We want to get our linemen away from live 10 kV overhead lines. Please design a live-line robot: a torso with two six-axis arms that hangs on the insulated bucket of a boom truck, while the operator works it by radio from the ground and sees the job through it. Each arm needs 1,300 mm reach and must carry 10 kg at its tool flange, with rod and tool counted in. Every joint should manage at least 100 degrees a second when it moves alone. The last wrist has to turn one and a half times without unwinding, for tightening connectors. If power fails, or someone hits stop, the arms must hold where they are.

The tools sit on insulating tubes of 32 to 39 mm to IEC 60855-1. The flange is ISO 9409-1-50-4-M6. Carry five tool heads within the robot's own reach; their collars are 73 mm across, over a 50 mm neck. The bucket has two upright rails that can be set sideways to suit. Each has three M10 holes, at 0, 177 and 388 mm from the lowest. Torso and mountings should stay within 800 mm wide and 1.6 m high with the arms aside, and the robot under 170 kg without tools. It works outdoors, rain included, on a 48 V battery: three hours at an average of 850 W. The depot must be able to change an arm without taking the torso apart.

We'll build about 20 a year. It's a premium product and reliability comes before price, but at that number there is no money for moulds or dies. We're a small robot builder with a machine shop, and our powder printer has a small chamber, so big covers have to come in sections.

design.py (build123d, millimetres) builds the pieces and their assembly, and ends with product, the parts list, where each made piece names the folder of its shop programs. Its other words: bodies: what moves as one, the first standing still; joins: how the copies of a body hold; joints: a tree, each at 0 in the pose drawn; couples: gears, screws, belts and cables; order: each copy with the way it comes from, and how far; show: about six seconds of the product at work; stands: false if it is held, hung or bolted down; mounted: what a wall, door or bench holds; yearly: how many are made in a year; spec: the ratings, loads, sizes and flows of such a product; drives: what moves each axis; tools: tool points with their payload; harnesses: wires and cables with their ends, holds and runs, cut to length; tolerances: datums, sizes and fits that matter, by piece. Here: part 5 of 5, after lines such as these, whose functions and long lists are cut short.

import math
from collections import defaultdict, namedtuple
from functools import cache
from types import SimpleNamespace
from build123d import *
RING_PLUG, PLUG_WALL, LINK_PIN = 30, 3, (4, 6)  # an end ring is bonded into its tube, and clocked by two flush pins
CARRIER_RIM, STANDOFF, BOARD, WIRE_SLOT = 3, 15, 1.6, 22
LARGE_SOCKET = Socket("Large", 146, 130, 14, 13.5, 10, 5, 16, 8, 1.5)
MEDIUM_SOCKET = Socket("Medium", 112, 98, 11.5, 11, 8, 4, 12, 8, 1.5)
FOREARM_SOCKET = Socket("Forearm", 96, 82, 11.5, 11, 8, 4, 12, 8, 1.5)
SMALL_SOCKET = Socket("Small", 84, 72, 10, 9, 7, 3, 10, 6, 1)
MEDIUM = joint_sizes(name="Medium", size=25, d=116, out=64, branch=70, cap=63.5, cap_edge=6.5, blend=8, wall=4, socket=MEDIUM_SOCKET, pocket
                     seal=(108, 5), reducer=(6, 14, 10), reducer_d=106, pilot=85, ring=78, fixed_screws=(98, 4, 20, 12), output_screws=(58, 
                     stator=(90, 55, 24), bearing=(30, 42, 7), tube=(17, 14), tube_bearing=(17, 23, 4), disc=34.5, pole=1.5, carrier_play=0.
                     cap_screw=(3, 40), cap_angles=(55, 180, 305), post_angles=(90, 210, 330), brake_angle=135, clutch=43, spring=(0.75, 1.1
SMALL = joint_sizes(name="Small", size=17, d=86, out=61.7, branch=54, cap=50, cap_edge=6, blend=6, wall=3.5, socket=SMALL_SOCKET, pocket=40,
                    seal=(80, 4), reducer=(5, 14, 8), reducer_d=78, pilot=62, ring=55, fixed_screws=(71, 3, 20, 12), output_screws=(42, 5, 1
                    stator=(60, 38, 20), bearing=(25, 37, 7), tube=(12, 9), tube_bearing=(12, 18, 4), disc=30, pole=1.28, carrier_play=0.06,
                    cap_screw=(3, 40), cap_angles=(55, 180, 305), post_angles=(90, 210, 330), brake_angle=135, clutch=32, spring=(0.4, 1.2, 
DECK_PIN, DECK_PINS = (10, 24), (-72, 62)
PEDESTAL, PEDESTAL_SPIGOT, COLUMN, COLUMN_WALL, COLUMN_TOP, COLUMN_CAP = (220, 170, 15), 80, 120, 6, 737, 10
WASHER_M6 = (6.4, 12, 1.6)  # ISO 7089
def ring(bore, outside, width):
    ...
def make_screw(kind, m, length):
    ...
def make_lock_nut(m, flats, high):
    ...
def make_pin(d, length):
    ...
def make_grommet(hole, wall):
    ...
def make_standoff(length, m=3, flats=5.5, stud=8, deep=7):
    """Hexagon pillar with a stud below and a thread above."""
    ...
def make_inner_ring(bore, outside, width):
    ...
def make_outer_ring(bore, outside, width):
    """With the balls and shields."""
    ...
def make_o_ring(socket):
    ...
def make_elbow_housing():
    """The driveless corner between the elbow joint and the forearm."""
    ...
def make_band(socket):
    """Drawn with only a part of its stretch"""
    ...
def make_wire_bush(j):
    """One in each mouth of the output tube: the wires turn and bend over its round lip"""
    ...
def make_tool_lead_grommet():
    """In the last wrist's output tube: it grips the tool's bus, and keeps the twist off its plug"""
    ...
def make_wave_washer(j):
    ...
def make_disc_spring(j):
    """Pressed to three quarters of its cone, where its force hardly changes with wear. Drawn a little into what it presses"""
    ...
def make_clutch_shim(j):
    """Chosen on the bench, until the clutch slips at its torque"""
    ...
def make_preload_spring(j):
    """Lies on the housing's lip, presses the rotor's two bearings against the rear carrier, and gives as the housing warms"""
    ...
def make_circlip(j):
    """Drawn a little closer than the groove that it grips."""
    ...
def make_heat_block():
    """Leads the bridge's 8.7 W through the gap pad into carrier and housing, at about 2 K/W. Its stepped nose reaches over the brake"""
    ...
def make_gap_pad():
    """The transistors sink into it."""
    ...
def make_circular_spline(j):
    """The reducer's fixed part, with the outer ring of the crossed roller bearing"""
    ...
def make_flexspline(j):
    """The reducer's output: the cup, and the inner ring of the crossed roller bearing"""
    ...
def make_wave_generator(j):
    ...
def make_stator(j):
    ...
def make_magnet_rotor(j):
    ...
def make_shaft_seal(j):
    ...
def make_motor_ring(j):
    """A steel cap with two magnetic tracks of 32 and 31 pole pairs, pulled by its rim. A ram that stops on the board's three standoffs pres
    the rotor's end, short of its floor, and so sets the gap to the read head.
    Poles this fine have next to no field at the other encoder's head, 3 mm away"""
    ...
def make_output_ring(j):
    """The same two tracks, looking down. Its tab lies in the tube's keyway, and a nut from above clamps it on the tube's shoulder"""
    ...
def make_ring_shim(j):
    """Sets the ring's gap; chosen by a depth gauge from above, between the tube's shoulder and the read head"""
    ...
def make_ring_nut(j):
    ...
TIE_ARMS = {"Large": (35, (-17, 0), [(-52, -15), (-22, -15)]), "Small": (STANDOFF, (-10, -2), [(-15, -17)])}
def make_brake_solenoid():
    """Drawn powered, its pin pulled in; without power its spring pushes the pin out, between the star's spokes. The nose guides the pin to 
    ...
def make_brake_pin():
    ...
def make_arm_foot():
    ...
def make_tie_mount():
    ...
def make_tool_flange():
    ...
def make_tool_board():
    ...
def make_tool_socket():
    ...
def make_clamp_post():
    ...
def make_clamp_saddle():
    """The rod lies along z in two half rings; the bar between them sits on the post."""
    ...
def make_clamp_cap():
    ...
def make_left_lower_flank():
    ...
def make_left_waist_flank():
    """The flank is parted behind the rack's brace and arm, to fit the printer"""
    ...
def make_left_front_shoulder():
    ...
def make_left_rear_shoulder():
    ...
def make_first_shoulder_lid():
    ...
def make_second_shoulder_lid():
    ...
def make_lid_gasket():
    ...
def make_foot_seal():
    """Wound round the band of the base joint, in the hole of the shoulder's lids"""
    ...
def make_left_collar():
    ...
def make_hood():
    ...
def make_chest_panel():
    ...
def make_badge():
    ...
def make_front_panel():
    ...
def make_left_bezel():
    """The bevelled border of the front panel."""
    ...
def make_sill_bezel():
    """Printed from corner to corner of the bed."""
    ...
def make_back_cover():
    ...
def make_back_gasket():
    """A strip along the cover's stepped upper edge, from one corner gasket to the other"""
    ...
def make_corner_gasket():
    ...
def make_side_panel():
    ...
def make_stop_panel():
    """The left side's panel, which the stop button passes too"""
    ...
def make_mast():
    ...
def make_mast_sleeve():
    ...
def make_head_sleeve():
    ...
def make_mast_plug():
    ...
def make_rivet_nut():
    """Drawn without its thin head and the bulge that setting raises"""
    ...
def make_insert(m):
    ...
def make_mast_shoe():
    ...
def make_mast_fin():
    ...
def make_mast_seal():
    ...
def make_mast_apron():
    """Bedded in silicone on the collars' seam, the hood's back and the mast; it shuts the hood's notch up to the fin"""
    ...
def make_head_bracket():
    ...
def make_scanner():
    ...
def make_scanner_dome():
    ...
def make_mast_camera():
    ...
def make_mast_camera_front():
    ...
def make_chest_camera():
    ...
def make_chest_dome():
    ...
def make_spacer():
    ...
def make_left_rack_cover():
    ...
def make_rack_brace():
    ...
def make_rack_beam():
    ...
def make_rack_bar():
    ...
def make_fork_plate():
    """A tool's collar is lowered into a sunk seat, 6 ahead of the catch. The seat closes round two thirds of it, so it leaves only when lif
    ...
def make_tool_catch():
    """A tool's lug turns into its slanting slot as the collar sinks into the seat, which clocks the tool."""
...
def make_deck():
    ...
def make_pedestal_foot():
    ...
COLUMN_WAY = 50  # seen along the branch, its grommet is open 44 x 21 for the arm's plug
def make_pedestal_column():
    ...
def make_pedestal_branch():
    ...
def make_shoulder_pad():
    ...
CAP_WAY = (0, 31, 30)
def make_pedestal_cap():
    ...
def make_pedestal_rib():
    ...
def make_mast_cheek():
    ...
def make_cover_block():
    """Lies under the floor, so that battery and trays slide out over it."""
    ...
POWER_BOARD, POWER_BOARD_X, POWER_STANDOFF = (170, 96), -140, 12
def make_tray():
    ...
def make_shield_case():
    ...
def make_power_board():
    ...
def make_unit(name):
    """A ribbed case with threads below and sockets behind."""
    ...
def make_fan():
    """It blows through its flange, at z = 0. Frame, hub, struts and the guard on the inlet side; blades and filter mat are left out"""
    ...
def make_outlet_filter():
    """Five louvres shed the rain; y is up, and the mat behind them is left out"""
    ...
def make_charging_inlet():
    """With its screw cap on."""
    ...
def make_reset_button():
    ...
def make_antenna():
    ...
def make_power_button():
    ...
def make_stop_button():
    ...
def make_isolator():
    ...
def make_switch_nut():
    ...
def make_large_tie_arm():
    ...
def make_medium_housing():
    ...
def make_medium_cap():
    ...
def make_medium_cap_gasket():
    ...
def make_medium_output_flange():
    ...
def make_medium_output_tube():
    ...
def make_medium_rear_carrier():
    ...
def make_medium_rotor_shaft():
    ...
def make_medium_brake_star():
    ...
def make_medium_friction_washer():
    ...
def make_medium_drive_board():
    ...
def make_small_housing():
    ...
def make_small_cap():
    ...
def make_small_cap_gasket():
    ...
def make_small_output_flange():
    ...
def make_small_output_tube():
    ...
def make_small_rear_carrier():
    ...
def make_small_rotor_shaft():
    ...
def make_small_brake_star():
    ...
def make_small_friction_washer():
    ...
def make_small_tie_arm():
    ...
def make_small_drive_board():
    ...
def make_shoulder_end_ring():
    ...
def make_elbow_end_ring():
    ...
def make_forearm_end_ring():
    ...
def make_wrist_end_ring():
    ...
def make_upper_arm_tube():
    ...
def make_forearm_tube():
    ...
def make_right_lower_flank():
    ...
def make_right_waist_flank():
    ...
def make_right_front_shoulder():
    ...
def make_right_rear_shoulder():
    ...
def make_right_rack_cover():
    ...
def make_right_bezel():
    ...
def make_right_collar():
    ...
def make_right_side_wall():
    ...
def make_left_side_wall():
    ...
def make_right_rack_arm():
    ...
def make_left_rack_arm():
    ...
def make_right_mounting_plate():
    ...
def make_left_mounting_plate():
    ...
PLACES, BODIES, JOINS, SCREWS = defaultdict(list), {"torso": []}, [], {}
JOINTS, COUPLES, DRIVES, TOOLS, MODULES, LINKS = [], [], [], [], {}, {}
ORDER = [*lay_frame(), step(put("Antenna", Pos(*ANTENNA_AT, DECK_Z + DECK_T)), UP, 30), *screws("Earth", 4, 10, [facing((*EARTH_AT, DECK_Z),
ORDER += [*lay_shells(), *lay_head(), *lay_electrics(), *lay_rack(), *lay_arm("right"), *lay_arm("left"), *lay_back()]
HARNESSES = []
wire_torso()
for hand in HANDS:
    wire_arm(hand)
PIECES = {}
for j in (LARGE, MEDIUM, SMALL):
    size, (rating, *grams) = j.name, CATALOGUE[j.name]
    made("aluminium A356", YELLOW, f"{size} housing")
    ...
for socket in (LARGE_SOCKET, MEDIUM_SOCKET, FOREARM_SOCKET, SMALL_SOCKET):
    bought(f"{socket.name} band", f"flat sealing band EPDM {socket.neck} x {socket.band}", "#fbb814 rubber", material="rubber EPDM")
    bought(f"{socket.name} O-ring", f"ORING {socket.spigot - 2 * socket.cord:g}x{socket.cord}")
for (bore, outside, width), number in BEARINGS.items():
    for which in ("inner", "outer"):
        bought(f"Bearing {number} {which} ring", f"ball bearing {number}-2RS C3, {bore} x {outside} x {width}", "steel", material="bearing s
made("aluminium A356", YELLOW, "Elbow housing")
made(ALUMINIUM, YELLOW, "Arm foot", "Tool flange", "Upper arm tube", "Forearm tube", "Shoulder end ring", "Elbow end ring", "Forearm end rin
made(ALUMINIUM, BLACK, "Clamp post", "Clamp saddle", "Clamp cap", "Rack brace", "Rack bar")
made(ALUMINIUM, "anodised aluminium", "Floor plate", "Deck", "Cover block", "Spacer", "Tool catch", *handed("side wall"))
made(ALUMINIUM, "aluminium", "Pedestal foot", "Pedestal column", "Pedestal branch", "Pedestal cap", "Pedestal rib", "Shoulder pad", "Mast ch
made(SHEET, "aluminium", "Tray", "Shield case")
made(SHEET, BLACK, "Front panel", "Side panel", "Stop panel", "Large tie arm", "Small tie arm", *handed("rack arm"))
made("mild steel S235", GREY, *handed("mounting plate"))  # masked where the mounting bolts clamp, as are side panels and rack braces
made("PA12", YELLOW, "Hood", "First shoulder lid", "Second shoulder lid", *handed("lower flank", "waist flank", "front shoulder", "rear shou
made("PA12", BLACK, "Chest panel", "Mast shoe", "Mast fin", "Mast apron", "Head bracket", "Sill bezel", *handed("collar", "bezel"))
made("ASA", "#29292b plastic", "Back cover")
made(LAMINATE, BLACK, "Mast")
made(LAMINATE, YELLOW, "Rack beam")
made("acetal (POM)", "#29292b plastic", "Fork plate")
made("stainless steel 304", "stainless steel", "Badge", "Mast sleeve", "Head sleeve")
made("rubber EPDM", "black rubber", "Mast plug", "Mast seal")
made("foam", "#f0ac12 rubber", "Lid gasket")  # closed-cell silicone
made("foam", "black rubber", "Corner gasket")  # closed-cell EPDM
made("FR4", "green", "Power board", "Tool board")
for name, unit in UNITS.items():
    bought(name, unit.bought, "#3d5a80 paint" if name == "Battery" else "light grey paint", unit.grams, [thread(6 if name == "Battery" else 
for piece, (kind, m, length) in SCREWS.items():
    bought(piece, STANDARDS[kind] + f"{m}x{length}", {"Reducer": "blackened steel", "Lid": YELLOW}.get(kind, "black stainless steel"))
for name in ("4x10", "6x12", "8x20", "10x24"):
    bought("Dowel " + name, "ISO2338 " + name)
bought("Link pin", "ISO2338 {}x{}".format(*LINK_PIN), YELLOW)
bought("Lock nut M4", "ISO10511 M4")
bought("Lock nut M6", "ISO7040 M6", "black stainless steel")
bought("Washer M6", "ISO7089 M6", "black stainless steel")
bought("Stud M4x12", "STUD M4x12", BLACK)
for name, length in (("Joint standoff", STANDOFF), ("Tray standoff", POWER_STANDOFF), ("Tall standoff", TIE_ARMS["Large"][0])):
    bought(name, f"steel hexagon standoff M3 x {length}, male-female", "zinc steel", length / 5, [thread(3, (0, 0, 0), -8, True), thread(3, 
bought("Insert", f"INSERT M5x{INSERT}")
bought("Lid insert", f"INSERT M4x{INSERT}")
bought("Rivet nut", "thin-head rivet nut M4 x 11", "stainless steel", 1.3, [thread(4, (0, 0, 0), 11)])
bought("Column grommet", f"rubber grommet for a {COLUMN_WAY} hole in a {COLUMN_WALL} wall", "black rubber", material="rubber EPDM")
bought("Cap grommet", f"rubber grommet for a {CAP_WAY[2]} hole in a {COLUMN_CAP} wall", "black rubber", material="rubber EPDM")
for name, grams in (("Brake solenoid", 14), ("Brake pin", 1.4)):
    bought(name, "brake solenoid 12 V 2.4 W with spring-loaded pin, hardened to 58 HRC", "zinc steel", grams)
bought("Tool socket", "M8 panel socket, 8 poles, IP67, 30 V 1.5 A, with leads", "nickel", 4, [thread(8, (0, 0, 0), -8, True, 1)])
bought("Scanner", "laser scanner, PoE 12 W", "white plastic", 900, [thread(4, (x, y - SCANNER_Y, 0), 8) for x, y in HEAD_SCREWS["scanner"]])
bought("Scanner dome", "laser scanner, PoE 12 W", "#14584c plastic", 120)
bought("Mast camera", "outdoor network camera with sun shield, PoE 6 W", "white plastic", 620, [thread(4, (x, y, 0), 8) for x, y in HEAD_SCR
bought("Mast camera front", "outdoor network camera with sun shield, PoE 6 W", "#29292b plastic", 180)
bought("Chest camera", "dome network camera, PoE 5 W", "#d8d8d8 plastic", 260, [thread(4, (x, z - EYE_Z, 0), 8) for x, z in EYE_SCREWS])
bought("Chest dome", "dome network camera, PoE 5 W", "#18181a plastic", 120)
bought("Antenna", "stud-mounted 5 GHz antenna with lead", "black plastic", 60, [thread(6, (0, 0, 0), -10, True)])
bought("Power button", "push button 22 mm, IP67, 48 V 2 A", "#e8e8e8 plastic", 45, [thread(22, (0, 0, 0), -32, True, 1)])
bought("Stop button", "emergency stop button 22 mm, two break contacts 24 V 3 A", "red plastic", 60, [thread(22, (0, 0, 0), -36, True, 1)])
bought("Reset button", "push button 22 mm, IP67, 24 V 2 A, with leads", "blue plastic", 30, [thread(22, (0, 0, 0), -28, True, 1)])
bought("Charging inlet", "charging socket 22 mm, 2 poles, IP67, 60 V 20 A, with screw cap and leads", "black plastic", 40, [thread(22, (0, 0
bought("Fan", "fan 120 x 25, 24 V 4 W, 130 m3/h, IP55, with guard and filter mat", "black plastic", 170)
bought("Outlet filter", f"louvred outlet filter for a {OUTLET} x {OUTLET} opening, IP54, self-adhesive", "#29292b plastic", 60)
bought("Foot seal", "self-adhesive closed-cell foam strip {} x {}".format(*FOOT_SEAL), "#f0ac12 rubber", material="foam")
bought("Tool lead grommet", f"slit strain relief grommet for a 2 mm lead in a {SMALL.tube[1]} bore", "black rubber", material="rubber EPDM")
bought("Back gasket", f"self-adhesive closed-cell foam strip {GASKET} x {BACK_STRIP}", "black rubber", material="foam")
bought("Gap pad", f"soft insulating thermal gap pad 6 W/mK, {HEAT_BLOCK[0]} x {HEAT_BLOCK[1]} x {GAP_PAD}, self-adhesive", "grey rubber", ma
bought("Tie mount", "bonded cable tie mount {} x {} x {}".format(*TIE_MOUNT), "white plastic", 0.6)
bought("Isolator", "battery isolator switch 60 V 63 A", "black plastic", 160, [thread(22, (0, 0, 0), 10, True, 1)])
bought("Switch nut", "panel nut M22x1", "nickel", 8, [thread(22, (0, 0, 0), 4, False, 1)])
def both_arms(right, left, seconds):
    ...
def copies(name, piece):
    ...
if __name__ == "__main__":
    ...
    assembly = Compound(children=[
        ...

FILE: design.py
        *copies("Medium housing", make_medium_housing()),  # Medium housing
        *copies("Medium cap", make_medium_cap()),  # Medium cap
        *copies("Medium cap gasket", make_medium_cap_gasket()),  # Medium cap gasket
        *copies("Medium output flange", make_medium_output_flange()),  # Medium output flange
        *copies("Medium output tube", make_medium_output_tube()),  # Medium output tube
        *copies("Medium rear carrier", make_medium_rear_carrier()),  # Medium rear carrier
        *copies("Medium rotor shaft", make_medium_rotor_shaft()),  # Medium rotor shaft
        *copies("Medium brake star", make_medium_brake_star()),  # Medium brake star
        *copies("Medium friction washer", make_medium_friction_washer()),  # Medium friction washer
        *copies("Medium drive board", make_medium_drive_board()),  # Medium drive board
        *copies("Medium stator", make_stator(MEDIUM)),  # Medium stator
        *copies("Medium magnet rotor", make_magnet_rotor(MEDIUM)),  # Medium magnet rotor
        *copies("Medium circular spline", make_circular_spline(MEDIUM)),  # Medium circular spline
        *copies("Medium flexspline", make_flexspline(MEDIUM)),  # Medium flexspline
        *copies("Medium wave generator", make_wave_generator(MEDIUM)),  # Medium wave generator
        *copies("Medium shaft seal", make_shaft_seal(MEDIUM)),  # Medium shaft seal
        *copies("Medium motor encoder ring", make_motor_ring(MEDIUM)),  # Medium motor encoder ring
        *copies("Medium output encoder ring", make_output_ring(MEDIUM)),  # Medium output encoder ring
        *copies("Medium disc spring", make_disc_spring(MEDIUM)),  # Medium disc spring
        *copies("Medium preload spring", make_preload_spring(MEDIUM)),  # Medium preload spring
        *copies("Medium circlip", make_circlip(MEDIUM)),  # Medium circlip
        *copies("Medium clutch shim", make_clutch_shim(MEDIUM)),  # Medium clutch shim
        *copies("Medium ring shim", make_ring_shim(MEDIUM)),  # Medium ring shim
        *copies("Medium ring nut", make_ring_nut(MEDIUM)),  # Medium ring nut
        *copies("Medium wire bush", make_wire_bush(MEDIUM)),  # Medium wire bush
        *copies("Small housing", make_small_housing()),  # Small housing
        *copies("Small cap", make_small_cap()),  # Small cap
        *copies("Small cap gasket", make_small_cap_gasket()),  # Small cap gasket
        *copies("Small output flange", make_small_output_flange()),  # Small output flange
        *copies("Small output tube", make_small_output_tube()),  # Small output tube
        *copies("Small rear carrier", make_small_rear_carrier()),  # Small rear carrier
        *copies("Small rotor shaft", make_small_rotor_shaft()),  # Small rotor shaft
        *copies("Small brake star", make_small_brake_star()),  # Small brake star
        *copies("Small friction washer", make_small_friction_washer()),  # Small friction washer
        *copies("Small drive board", make_small_drive_board()),  # Small drive board
        *copies("Small stator", make_stator(SMALL)),  # Small stator
        *copies("Small magnet rotor", make_magnet_rotor(SMALL)),  # Small magnet rotor
        *copies("Small circular spline", make_circular_spline(SMALL)),  # Small circular spline
        *copies("Small flexspline", make_flexspline(SMALL)),  # Small flexspline
        *copies("Small wave generator", make_wave_generator(SMALL)),  # Small wave generator
        *copies("Small shaft seal", make_shaft_seal(SMALL)),  # Small shaft seal
        *copies("Small motor encoder ring", make_motor_ring(SMALL)),  # Small motor encoder ring
        *copies("Small output encoder ring", make_output_ring(SMALL)),  # Small output encoder ring
        *copies("Small wave washer", make_wave_washer(SMALL)),  # Small wave washer
        *copies("Small preload spring", make_preload_spring(SMALL)),  # Small preload spring
        *copies("Small circlip", make_circlip(SMALL)),  # Small circlip
        *copies("Small clutch shim", make_clutch_shim(SMALL)),  # Small clutch shim
        *copies("Small ring shim", make_ring_shim(SMALL)),  # Small ring shim
        *copies("Small ring nut", make_ring_nut(SMALL)),  # Small ring nut
        *copies("Small wire bush", make_wire_bush(SMALL)),  # Small wire bush
        *copies("Large band", make_band(LARGE_SOCKET)),  # Large band
        *copies("Large O-ring", make_o_ring(LARGE_SOCKET)),  # Large O-ring
        *copies("Medium band", make_band(MEDIUM_SOCKET)),  # Medium band
        *copies("Medium O-ring", make_o_ring(MEDIUM_SOCKET)),  # Medium O-ring
        *copies("Forearm band", make_band(FOREARM_SOCKET)),  # Forearm band
        *copies("Forearm O-ring", make_o_ring(FOREARM_SOCKET)),  # Forearm O-ring
        *copies("Small band", make_band(SMALL_SOCKET)),  # Small band
        *copies("Small O-ring", make_o_ring(SMALL_SOCKET)),  # Small O-ring
        *copies("Bearing 6808 inner ring", make_inner_ring(40, 52, 7)),  # Bearing 6808 inner ring
        *copies("Bearing 6808 outer ring", make_outer_ring(40, 52, 7)),  # Bearing 6808 outer ring
        *copies("Bearing 6806 inner ring", make_inner_ring(30, 42, 7)),  # Bearing 6806 inner ring
        *copies("Bearing 6806 outer ring", make_outer_ring(30, 42, 7)),  # Bearing 6806 outer ring
        *copies("Bearing 6805 inner ring", make_inner_ring(25, 37, 7)),  # Bearing 6805 inner ring
        *copies("Bearing 6805 outer ring", make_outer_ring(25, 37, 7)),  # Bearing 6805 outer ring
        *copies("Bearing 6705 inner ring", make_inner_ring(25, 32, 4)),  # Bearing 6705 inner ring
        *copies("Bearing 6705 outer ring", make_outer_ring(25, 32, 4)),  # Bearing 6705 outer ring
        *copies("Bearing 6703 inner ring", make_inner_ring(17, 23, 4)),  # Bearing 6703 inner ring
        *copies("Bearing 6703 outer ring", make_outer_ring(17, 23, 4)),  # Bearing 6703 outer ring
        *copies("Bearing 6701 inner ring", make_inner_ring(12, 18, 4)),  # Bearing 6701 inner ring
        *copies("Bearing 6701 outer ring", make_outer_ring(12, 18, 4)),  # Bearing 6701 outer ring
        *copies("Elbow housing", make_elbow_housing()),  # Elbow housing
        *copies("Arm foot", make_arm_foot()),  # Arm foot
        *copies("Tool flange", make_tool_flange()),  # Tool flange
        *copies("Upper arm tube", make_upper_arm_tube()),  # Upper arm tube
        *copies("Forearm tube", make_forearm_tube()),  # Forearm tube
        *copies("Shoulder end ring", make_shoulder_end_ring()),  # Shoulder end ring
        *copies("Elbow end ring", make_elbow_end_ring()),  # Elbow end ring
        *copies("Forearm end ring", make_forearm_end_ring()),  # Forearm end ring
        *copies("Wrist end ring", make_wrist_end_ring()),  # Wrist end ring
        *copies("Clamp post", make_clamp_post()),  # Clamp post
        *copies("Clamp saddle", make_clamp_saddle()),  # Clamp saddle
        *copies("Clamp cap", make_clamp_cap()),  # Clamp cap
        *copies("Rack brace", make_rack_brace()),  # Rack brace
        *copies("Rack bar", make_rack_bar()),  # Rack bar
        *copies("Floor plate", make_floor_plate()),  # Floor plate
        *copies("Deck", make_deck()),  # Deck
        *copies("Cover block", make_cover_block()),  # Cover block
        *copies("Spacer", make_spacer()),  # Spacer
        *copies("Tool catch", make_tool_catch()),  # Tool catch
        *copies("Right side wall", make_right_side_wall()),  # Right side wall
        *copies("Left side wall", make_left_side_wall()),  # Left side wall
        *copies("Pedestal foot", make_pedestal_foot()),  # Pedestal foot
        *copies("Pedestal column", make_pedestal_column()),  # Pedestal column
        *copies("Pedestal branch", make_pedestal_branch()),  # Pedestal branch
        *copies("Pedestal cap", make_pedestal_cap()),  # Pedestal cap
        *copies("Pedestal rib", make_pedestal_rib()),  # Pedestal rib
        *copies("Shoulder pad", make_shoulder_pad()),  # Shoulder pad
        *copies("Mast cheek", make_mast_cheek()),  # Mast cheek
        *copies("Tray", make_tray()),  # Tray
        *copies("Shield case", make_shield_case()),  # Shield case
        *copies("Front panel", make_front_panel()),  # Front panel
        *copies("Side panel", make_side_panel()),  # Side panel
        *copies("Right rack arm", make_right_rack_arm()),  # Right rack arm
        *copies("Left rack arm", make_left_rack_arm()),  # Left rack arm
        *copies("Right mounting plate", make_right_mounting_plate()),  # Right mounting plate
        *copies("Left mounting plate", make_left_mounting_plate()),  # Left mounting plate
        *copies("Hood", make_hood()),  # Hood
        *copies("Right lower flank", make_right_lower_flank()),  # Right lower flank
        *copies("Left lower flank", make_left_lower_flank()),  # Left lower flank
        *copies("Right waist flank", make_right_waist_flank()),  # Right waist flank
        *copies("Left waist flank", make_left_waist_flank()),  # Left waist flank
        *copies("Right front shoulder", make_right_front_shoulder()),  # Right front shoulder
        *copies("Left front shoulder", make_left_front_shoulder()),  # Left front shoulder
        *copies("Right rear shoulder", make_right_rear_shoulder()),  # Right rear shoulder
        *copies("Left rear shoulder", make_left_rear_shoulder()),  # Left rear shoulder
        *copies("Right rack cover", make_right_rack_cover()),  # Right rack cover
        *copies("Left rack cover", make_left_rack_cover()),  # Left rack cover
        *copies("Chest panel", make_chest_panel()),  # Chest panel
        *copies("Mast shoe", make_mast_shoe()),  # Mast shoe
        *copies("Mast fin", make_mast_fin()),  # Mast fin
        *copies("Head bracket", make_head_bracket()),  # Head bracket
        *copies("Right collar", make_right_collar()),  # Right collar
        *copies("Left collar", make_left_collar()),  # Left collar
        *copies("Back cover", make_back_cover()),  # Back cover
        *copies("Mast", make_mast()),  # Mast
        *copies("Rack beam", make_rack_beam()),  # Rack beam
        *copies("Fork plate", make_fork_plate()),  # Fork plate
        *copies("Badge", make_badge()),  # Badge

        *copies("Mast sleeve", make_mast_sleeve()),  # Mast sleeve
        *copies("Head sleeve", make_head_sleeve()),  # Head sleeve
        *copies("Mast plug", make_mast_plug()),  # Mast plug
        *copies("Tray ledge", make_tray_ledge()),  # Tray ledge
        *copies("Battery guide", make_battery_guide()),  # Battery guide
        *copies("Stop panel", make_stop_panel()),  # Stop panel
        *copies("Right bezel", make_right_bezel()),  # Right bezel
        *copies("Left bezel", make_left_bezel()),  # Left bezel
        *copies("Sill bezel", make_sill_bezel()),  # Sill bezel
        *copies("Power board", make_power_board()),  # Power board
        *copies("Tool board", make_tool_board()),  # Tool board
        *copies("Battery", make_unit("Battery")),  # Battery
        *copies("Arm controller", make_unit("Arm controller")),  # Arm controller
        *copies("Computer", make_unit("Computer")),  # Computer
        *copies("Network switch", make_unit("Network switch")),  # Network switch
        *copies("Radio", make_unit("Radio")),  # Radio
        *copies("Contactor", make_unit("Contactor")),  # Contactor
        *copies("Safety relay", make_unit("Safety relay")),  # Safety relay
        *copies("Converter", make_unit("Converter")),  # Converter
        *copies("Socket screw M5x20", make_screw("Socket", 5, 20)),  # Socket screw M5x20
        *copies("Socket screw M4x10", make_screw("Socket", 4, 10)),  # Socket screw M4x10
        *copies("Socket screw M3x12", make_screw("Socket", 3, 12)),  # Socket screw M3x12
        *copies("Countersunk screw M5x16", make_screw("Countersunk", 5, 16)),  # Countersunk screw M5x16
        *copies("Countersunk screw M8x30", make_screw("Countersunk", 8, 30)),  # Countersunk screw M8x30
        *copies("Socket screw M10x40", make_screw("Socket", 10, 40)),  # Socket screw M10x40
        *copies("Reducer screw M5x30", make_screw("Reducer", 5, 30)),  # Reducer screw M5x30
        *copies("Reducer screw M8x16", make_screw("Reducer", 8, 16)),  # Reducer screw M8x16
        *copies("Socket screw M2.5x6", make_screw("Socket", 2.5, 6)),  # Socket screw M2.5x6
        *copies("Button screw M3x6", make_screw("Button", 3, 6)),  # Button screw M3x6
        *copies("Lid screw M4x12", make_screw("Lid", 4, 12)),  # Lid screw M4x12
        *copies("Reducer screw M4x20", make_screw("Reducer", 4, 20)),  # Reducer screw M4x20
        *copies("Reducer screw M6x16", make_screw("Reducer", 6, 16)),  # Reducer screw M6x16
        *copies("Reducer screw M3x20", make_screw("Reducer", 3, 20)),  # Reducer screw M3x20
        *copies("Reducer screw M5x12", make_screw("Reducer", 5, 12)),  # Reducer screw M5x12
        *copies("Socket screw M8x25", make_screw("Socket", 8, 25)),  # Socket screw M8x25
        *copies("Countersunk screw M4x12", make_screw("Countersunk", 4, 12)),  # Countersunk screw M4x12
        *copies("Countersunk screw M3x10", make_screw("Countersunk", 3, 10)),  # Countersunk screw M3x10
        *copies("Sealing screw M4x50", make_screw("Sealing", 4, 50)),  # Sealing screw M4x50
        *copies("Sealing screw M3x40", make_screw("Sealing", 3, 40)),  # Sealing screw M3x40
        *copies("Countersunk screw M6x20", make_screw("Countersunk", 6, 20)),  # Countersunk screw M6x20
        *copies("Countersunk screw M8x25", make_screw("Countersunk", 8, 25)),  # Countersunk screw M8x25
        *copies("Socket screw M4x20", make_screw("Socket", 4, 20)),  # Socket screw M4x20
        *copies("Socket screw M6x65", make_screw("Socket", 6, 65)),  # Socket screw M6x65
        *copies("Button screw M4x12", make_screw("Button", 4, 12)),  # Button screw M4x12
        *copies("Button screw M4x16", make_screw("Button", 4, 16)),  # Button screw M4x16
        *copies("Button screw M4x10", make_screw("Button", 4, 10)),  # Button screw M4x10
        *copies("Tapping screw 3.5x16", make_screw("Tapping", 3.5, 16)),  # Tapping screw 3.5x16
        *copies("Socket screw M6x80", make_screw("Socket", 6, 80)),  # Socket screw M6x80
        *copies("Socket screw M4x25", make_screw("Socket", 4, 25)),  # Socket screw M4x25
        *copies("Earth screw M4x10", make_screw("Earth", 4, 10)),  # Earth screw M4x10
        *copies("Button screw M5x16", make_screw("Button", 5, 16)),  # Button screw M5x16
        *copies("Button screw M6x16", make_screw("Button", 6, 16)),  # Button screw M6x16
        *copies("Button screw M8x35", make_screw("Button", 8, 35)),  # Button screw M8x35
        *copies("Countersunk screw M5x10", make_screw("Countersunk", 5, 10)),  # Countersunk screw M5x10
        *copies("Button screw M8x45", make_screw("Button", 8, 45)),  # Button screw M8x45
        *copies("Button screw M4x20", make_screw("Button", 4, 20)),  # Button screw M4x20
        *copies("Button screw M6x30", make_screw("Button", 6, 30)),  # Button screw M6x30
        *copies("Button screw M5x12", make_screw("Button", 5, 12)),  # Button screw M5x12
        *copies("Dowel 4x10", make_pin(4, 10)),  # Dowel 4x10
        *copies("Dowel 6x12", make_pin(6, 12)),  # Dowel 6x12
        *copies("Dowel 8x20", make_pin(8, 20)),  # Dowel 8x20
        *copies("Dowel 10x24", make_pin(*DECK_PIN)),  # Dowel 10x24
        *copies("Washer M6", ring(*WASHER_M6)),  # Washer M6
        *copies("Link pin", make_pin(*LINK_PIN)),  # Link pin
        *copies("Lock nut M4", make_lock_nut(4, 7, 5)),  # Lock nut M4
        *copies("Lock nut M6", make_lock_nut(6, 10, 7)),  # Lock nut M6
        *copies("Stud M4x12", make_pin(4, 12)),  # Stud M4x12
        *copies("Joint standoff", make_standoff(STANDOFF)),  # Joint standoff
        *copies("Tray standoff", make_standoff(POWER_STANDOFF)),  # Tray standoff
        *copies("Tall standoff", make_standoff(TIE_ARMS["Large"][0])),  # Tall standoff
        *copies("Insert", make_insert(5)),  # Insert
        *copies("Lid insert", make_insert(4)),  # Lid insert
        *copies("Rivet nut", make_rivet_nut()),  # Rivet nut
        *copies("Column grommet", make_grommet(COLUMN_WAY, COLUMN_WALL)),  # Column grommet
        *copies("Cap grommet", make_grommet(CAP_WAY[2], COLUMN_CAP)),  # Cap grommet
        *copies("Brake solenoid", make_brake_solenoid()),  # Brake solenoid
        *copies("Brake pin", make_brake_pin()),  # Brake pin
        *copies("Tool socket", make_tool_socket()),  # Tool socket
        *copies("Scanner", make_scanner()),  # Scanner
        *copies("Scanner dome", make_scanner_dome()),  # Scanner dome
        *copies("Mast camera", make_mast_camera()),  # Mast camera
        *copies("Mast camera front", make_mast_camera_front()),  # Mast camera front
        *copies("Chest camera", make_chest_camera()),  # Chest camera
        *copies("Chest dome", make_chest_dome()),  # Chest dome
        *copies("Antenna", make_antenna()),  # Antenna
        *copies("Power button", make_power_button()),  # Power button
        *copies("Stop button", make_stop_button()),  # Stop button
        *copies("Isolator", make_isolator()),  # Isolator
        *copies("Switch nut", make_switch_nut()),  # Switch nut
        *copies("Reset button", make_reset_button()),  # Reset button
        *copies("Charging inlet", make_charging_inlet()),  # Charging inlet
        *copies("Fan", make_fan()),  # Fan
        *copies("Outlet filter", make_outlet_filter()),  # Outlet filter
        *copies("Foot seal", make_foot_seal()),  # Foot seal
        *copies("Tie mount", make_tie_mount()),  # Tie mount
        *copies("Large tie arm", make_large_tie_arm()),  # Large tie arm
        *copies("Small tie arm", make_small_tie_arm()),  # Small tie arm
        *copies("Heat block", make_heat_block()),  # Heat block
        *copies("Gap pad", make_gap_pad()),  # Gap pad
        *copies("First shoulder lid", make_first_shoulder_lid()),  # First shoulder lid
        *copies("Second shoulder lid", make_second_shoulder_lid()),  # Second shoulder lid
        *copies("Lid gasket", make_lid_gasket()),  # Lid gasket
        *copies("Corner gasket", make_corner_gasket()),  # Corner gasket
        *copies("Back gasket", make_back_gasket()),  # Back gasket
        *copies("Mast apron", make_mast_apron()),  # Mast apron
        *copies("Mast seal", make_mast_seal()),  # Mast seal
        *copies("Tool lead grommet", make_tool_lead_grommet()),  # Tool lead grommet
    ])

product = {
    "name": "Dual-arm live-line robot",
    "yearly": 20,
    "pieces": PIECES,
    "bodies": BODIES,
    "joins": JOINS,
    "joints": JOINTS,
    "couples": COUPLES,
    "drives": DRIVES,
    "tools": TOOLS,
    "harnesses": HARNESSES,
    "order": ORDER,
    "tolerances": {"together": [["Deck", "Right side wall"], ["Deck", "Left side wall"]]},
    "show": [both_arms((-7, 10, -39, -9, -37, -68), (48, -39, -6, 26, -68, -43), 1.2),
             both_arms((22, 31, 0, 10, -11, -62), (-31, -24, -52, -26, -44, -94), 1.5),
             {"move": {"left wrist 3": 266}, "seconds": 2.6},
             both_arms((0, 0, 0, 0, 0, 0), (0, 0, 0, 0, 0, 360), 1.2)],
    "stands": False,
    "mounted": ["Right mounting plate-1", "Left mounting plate-1"],
    "spec": {"grams": 152100, "volts": 48, "watts": 850, "run_hours": 3,
             "mates": [["Tool flange-1", "PCD 50"], ["Tool flange-2", "PCD 50"]]},
}
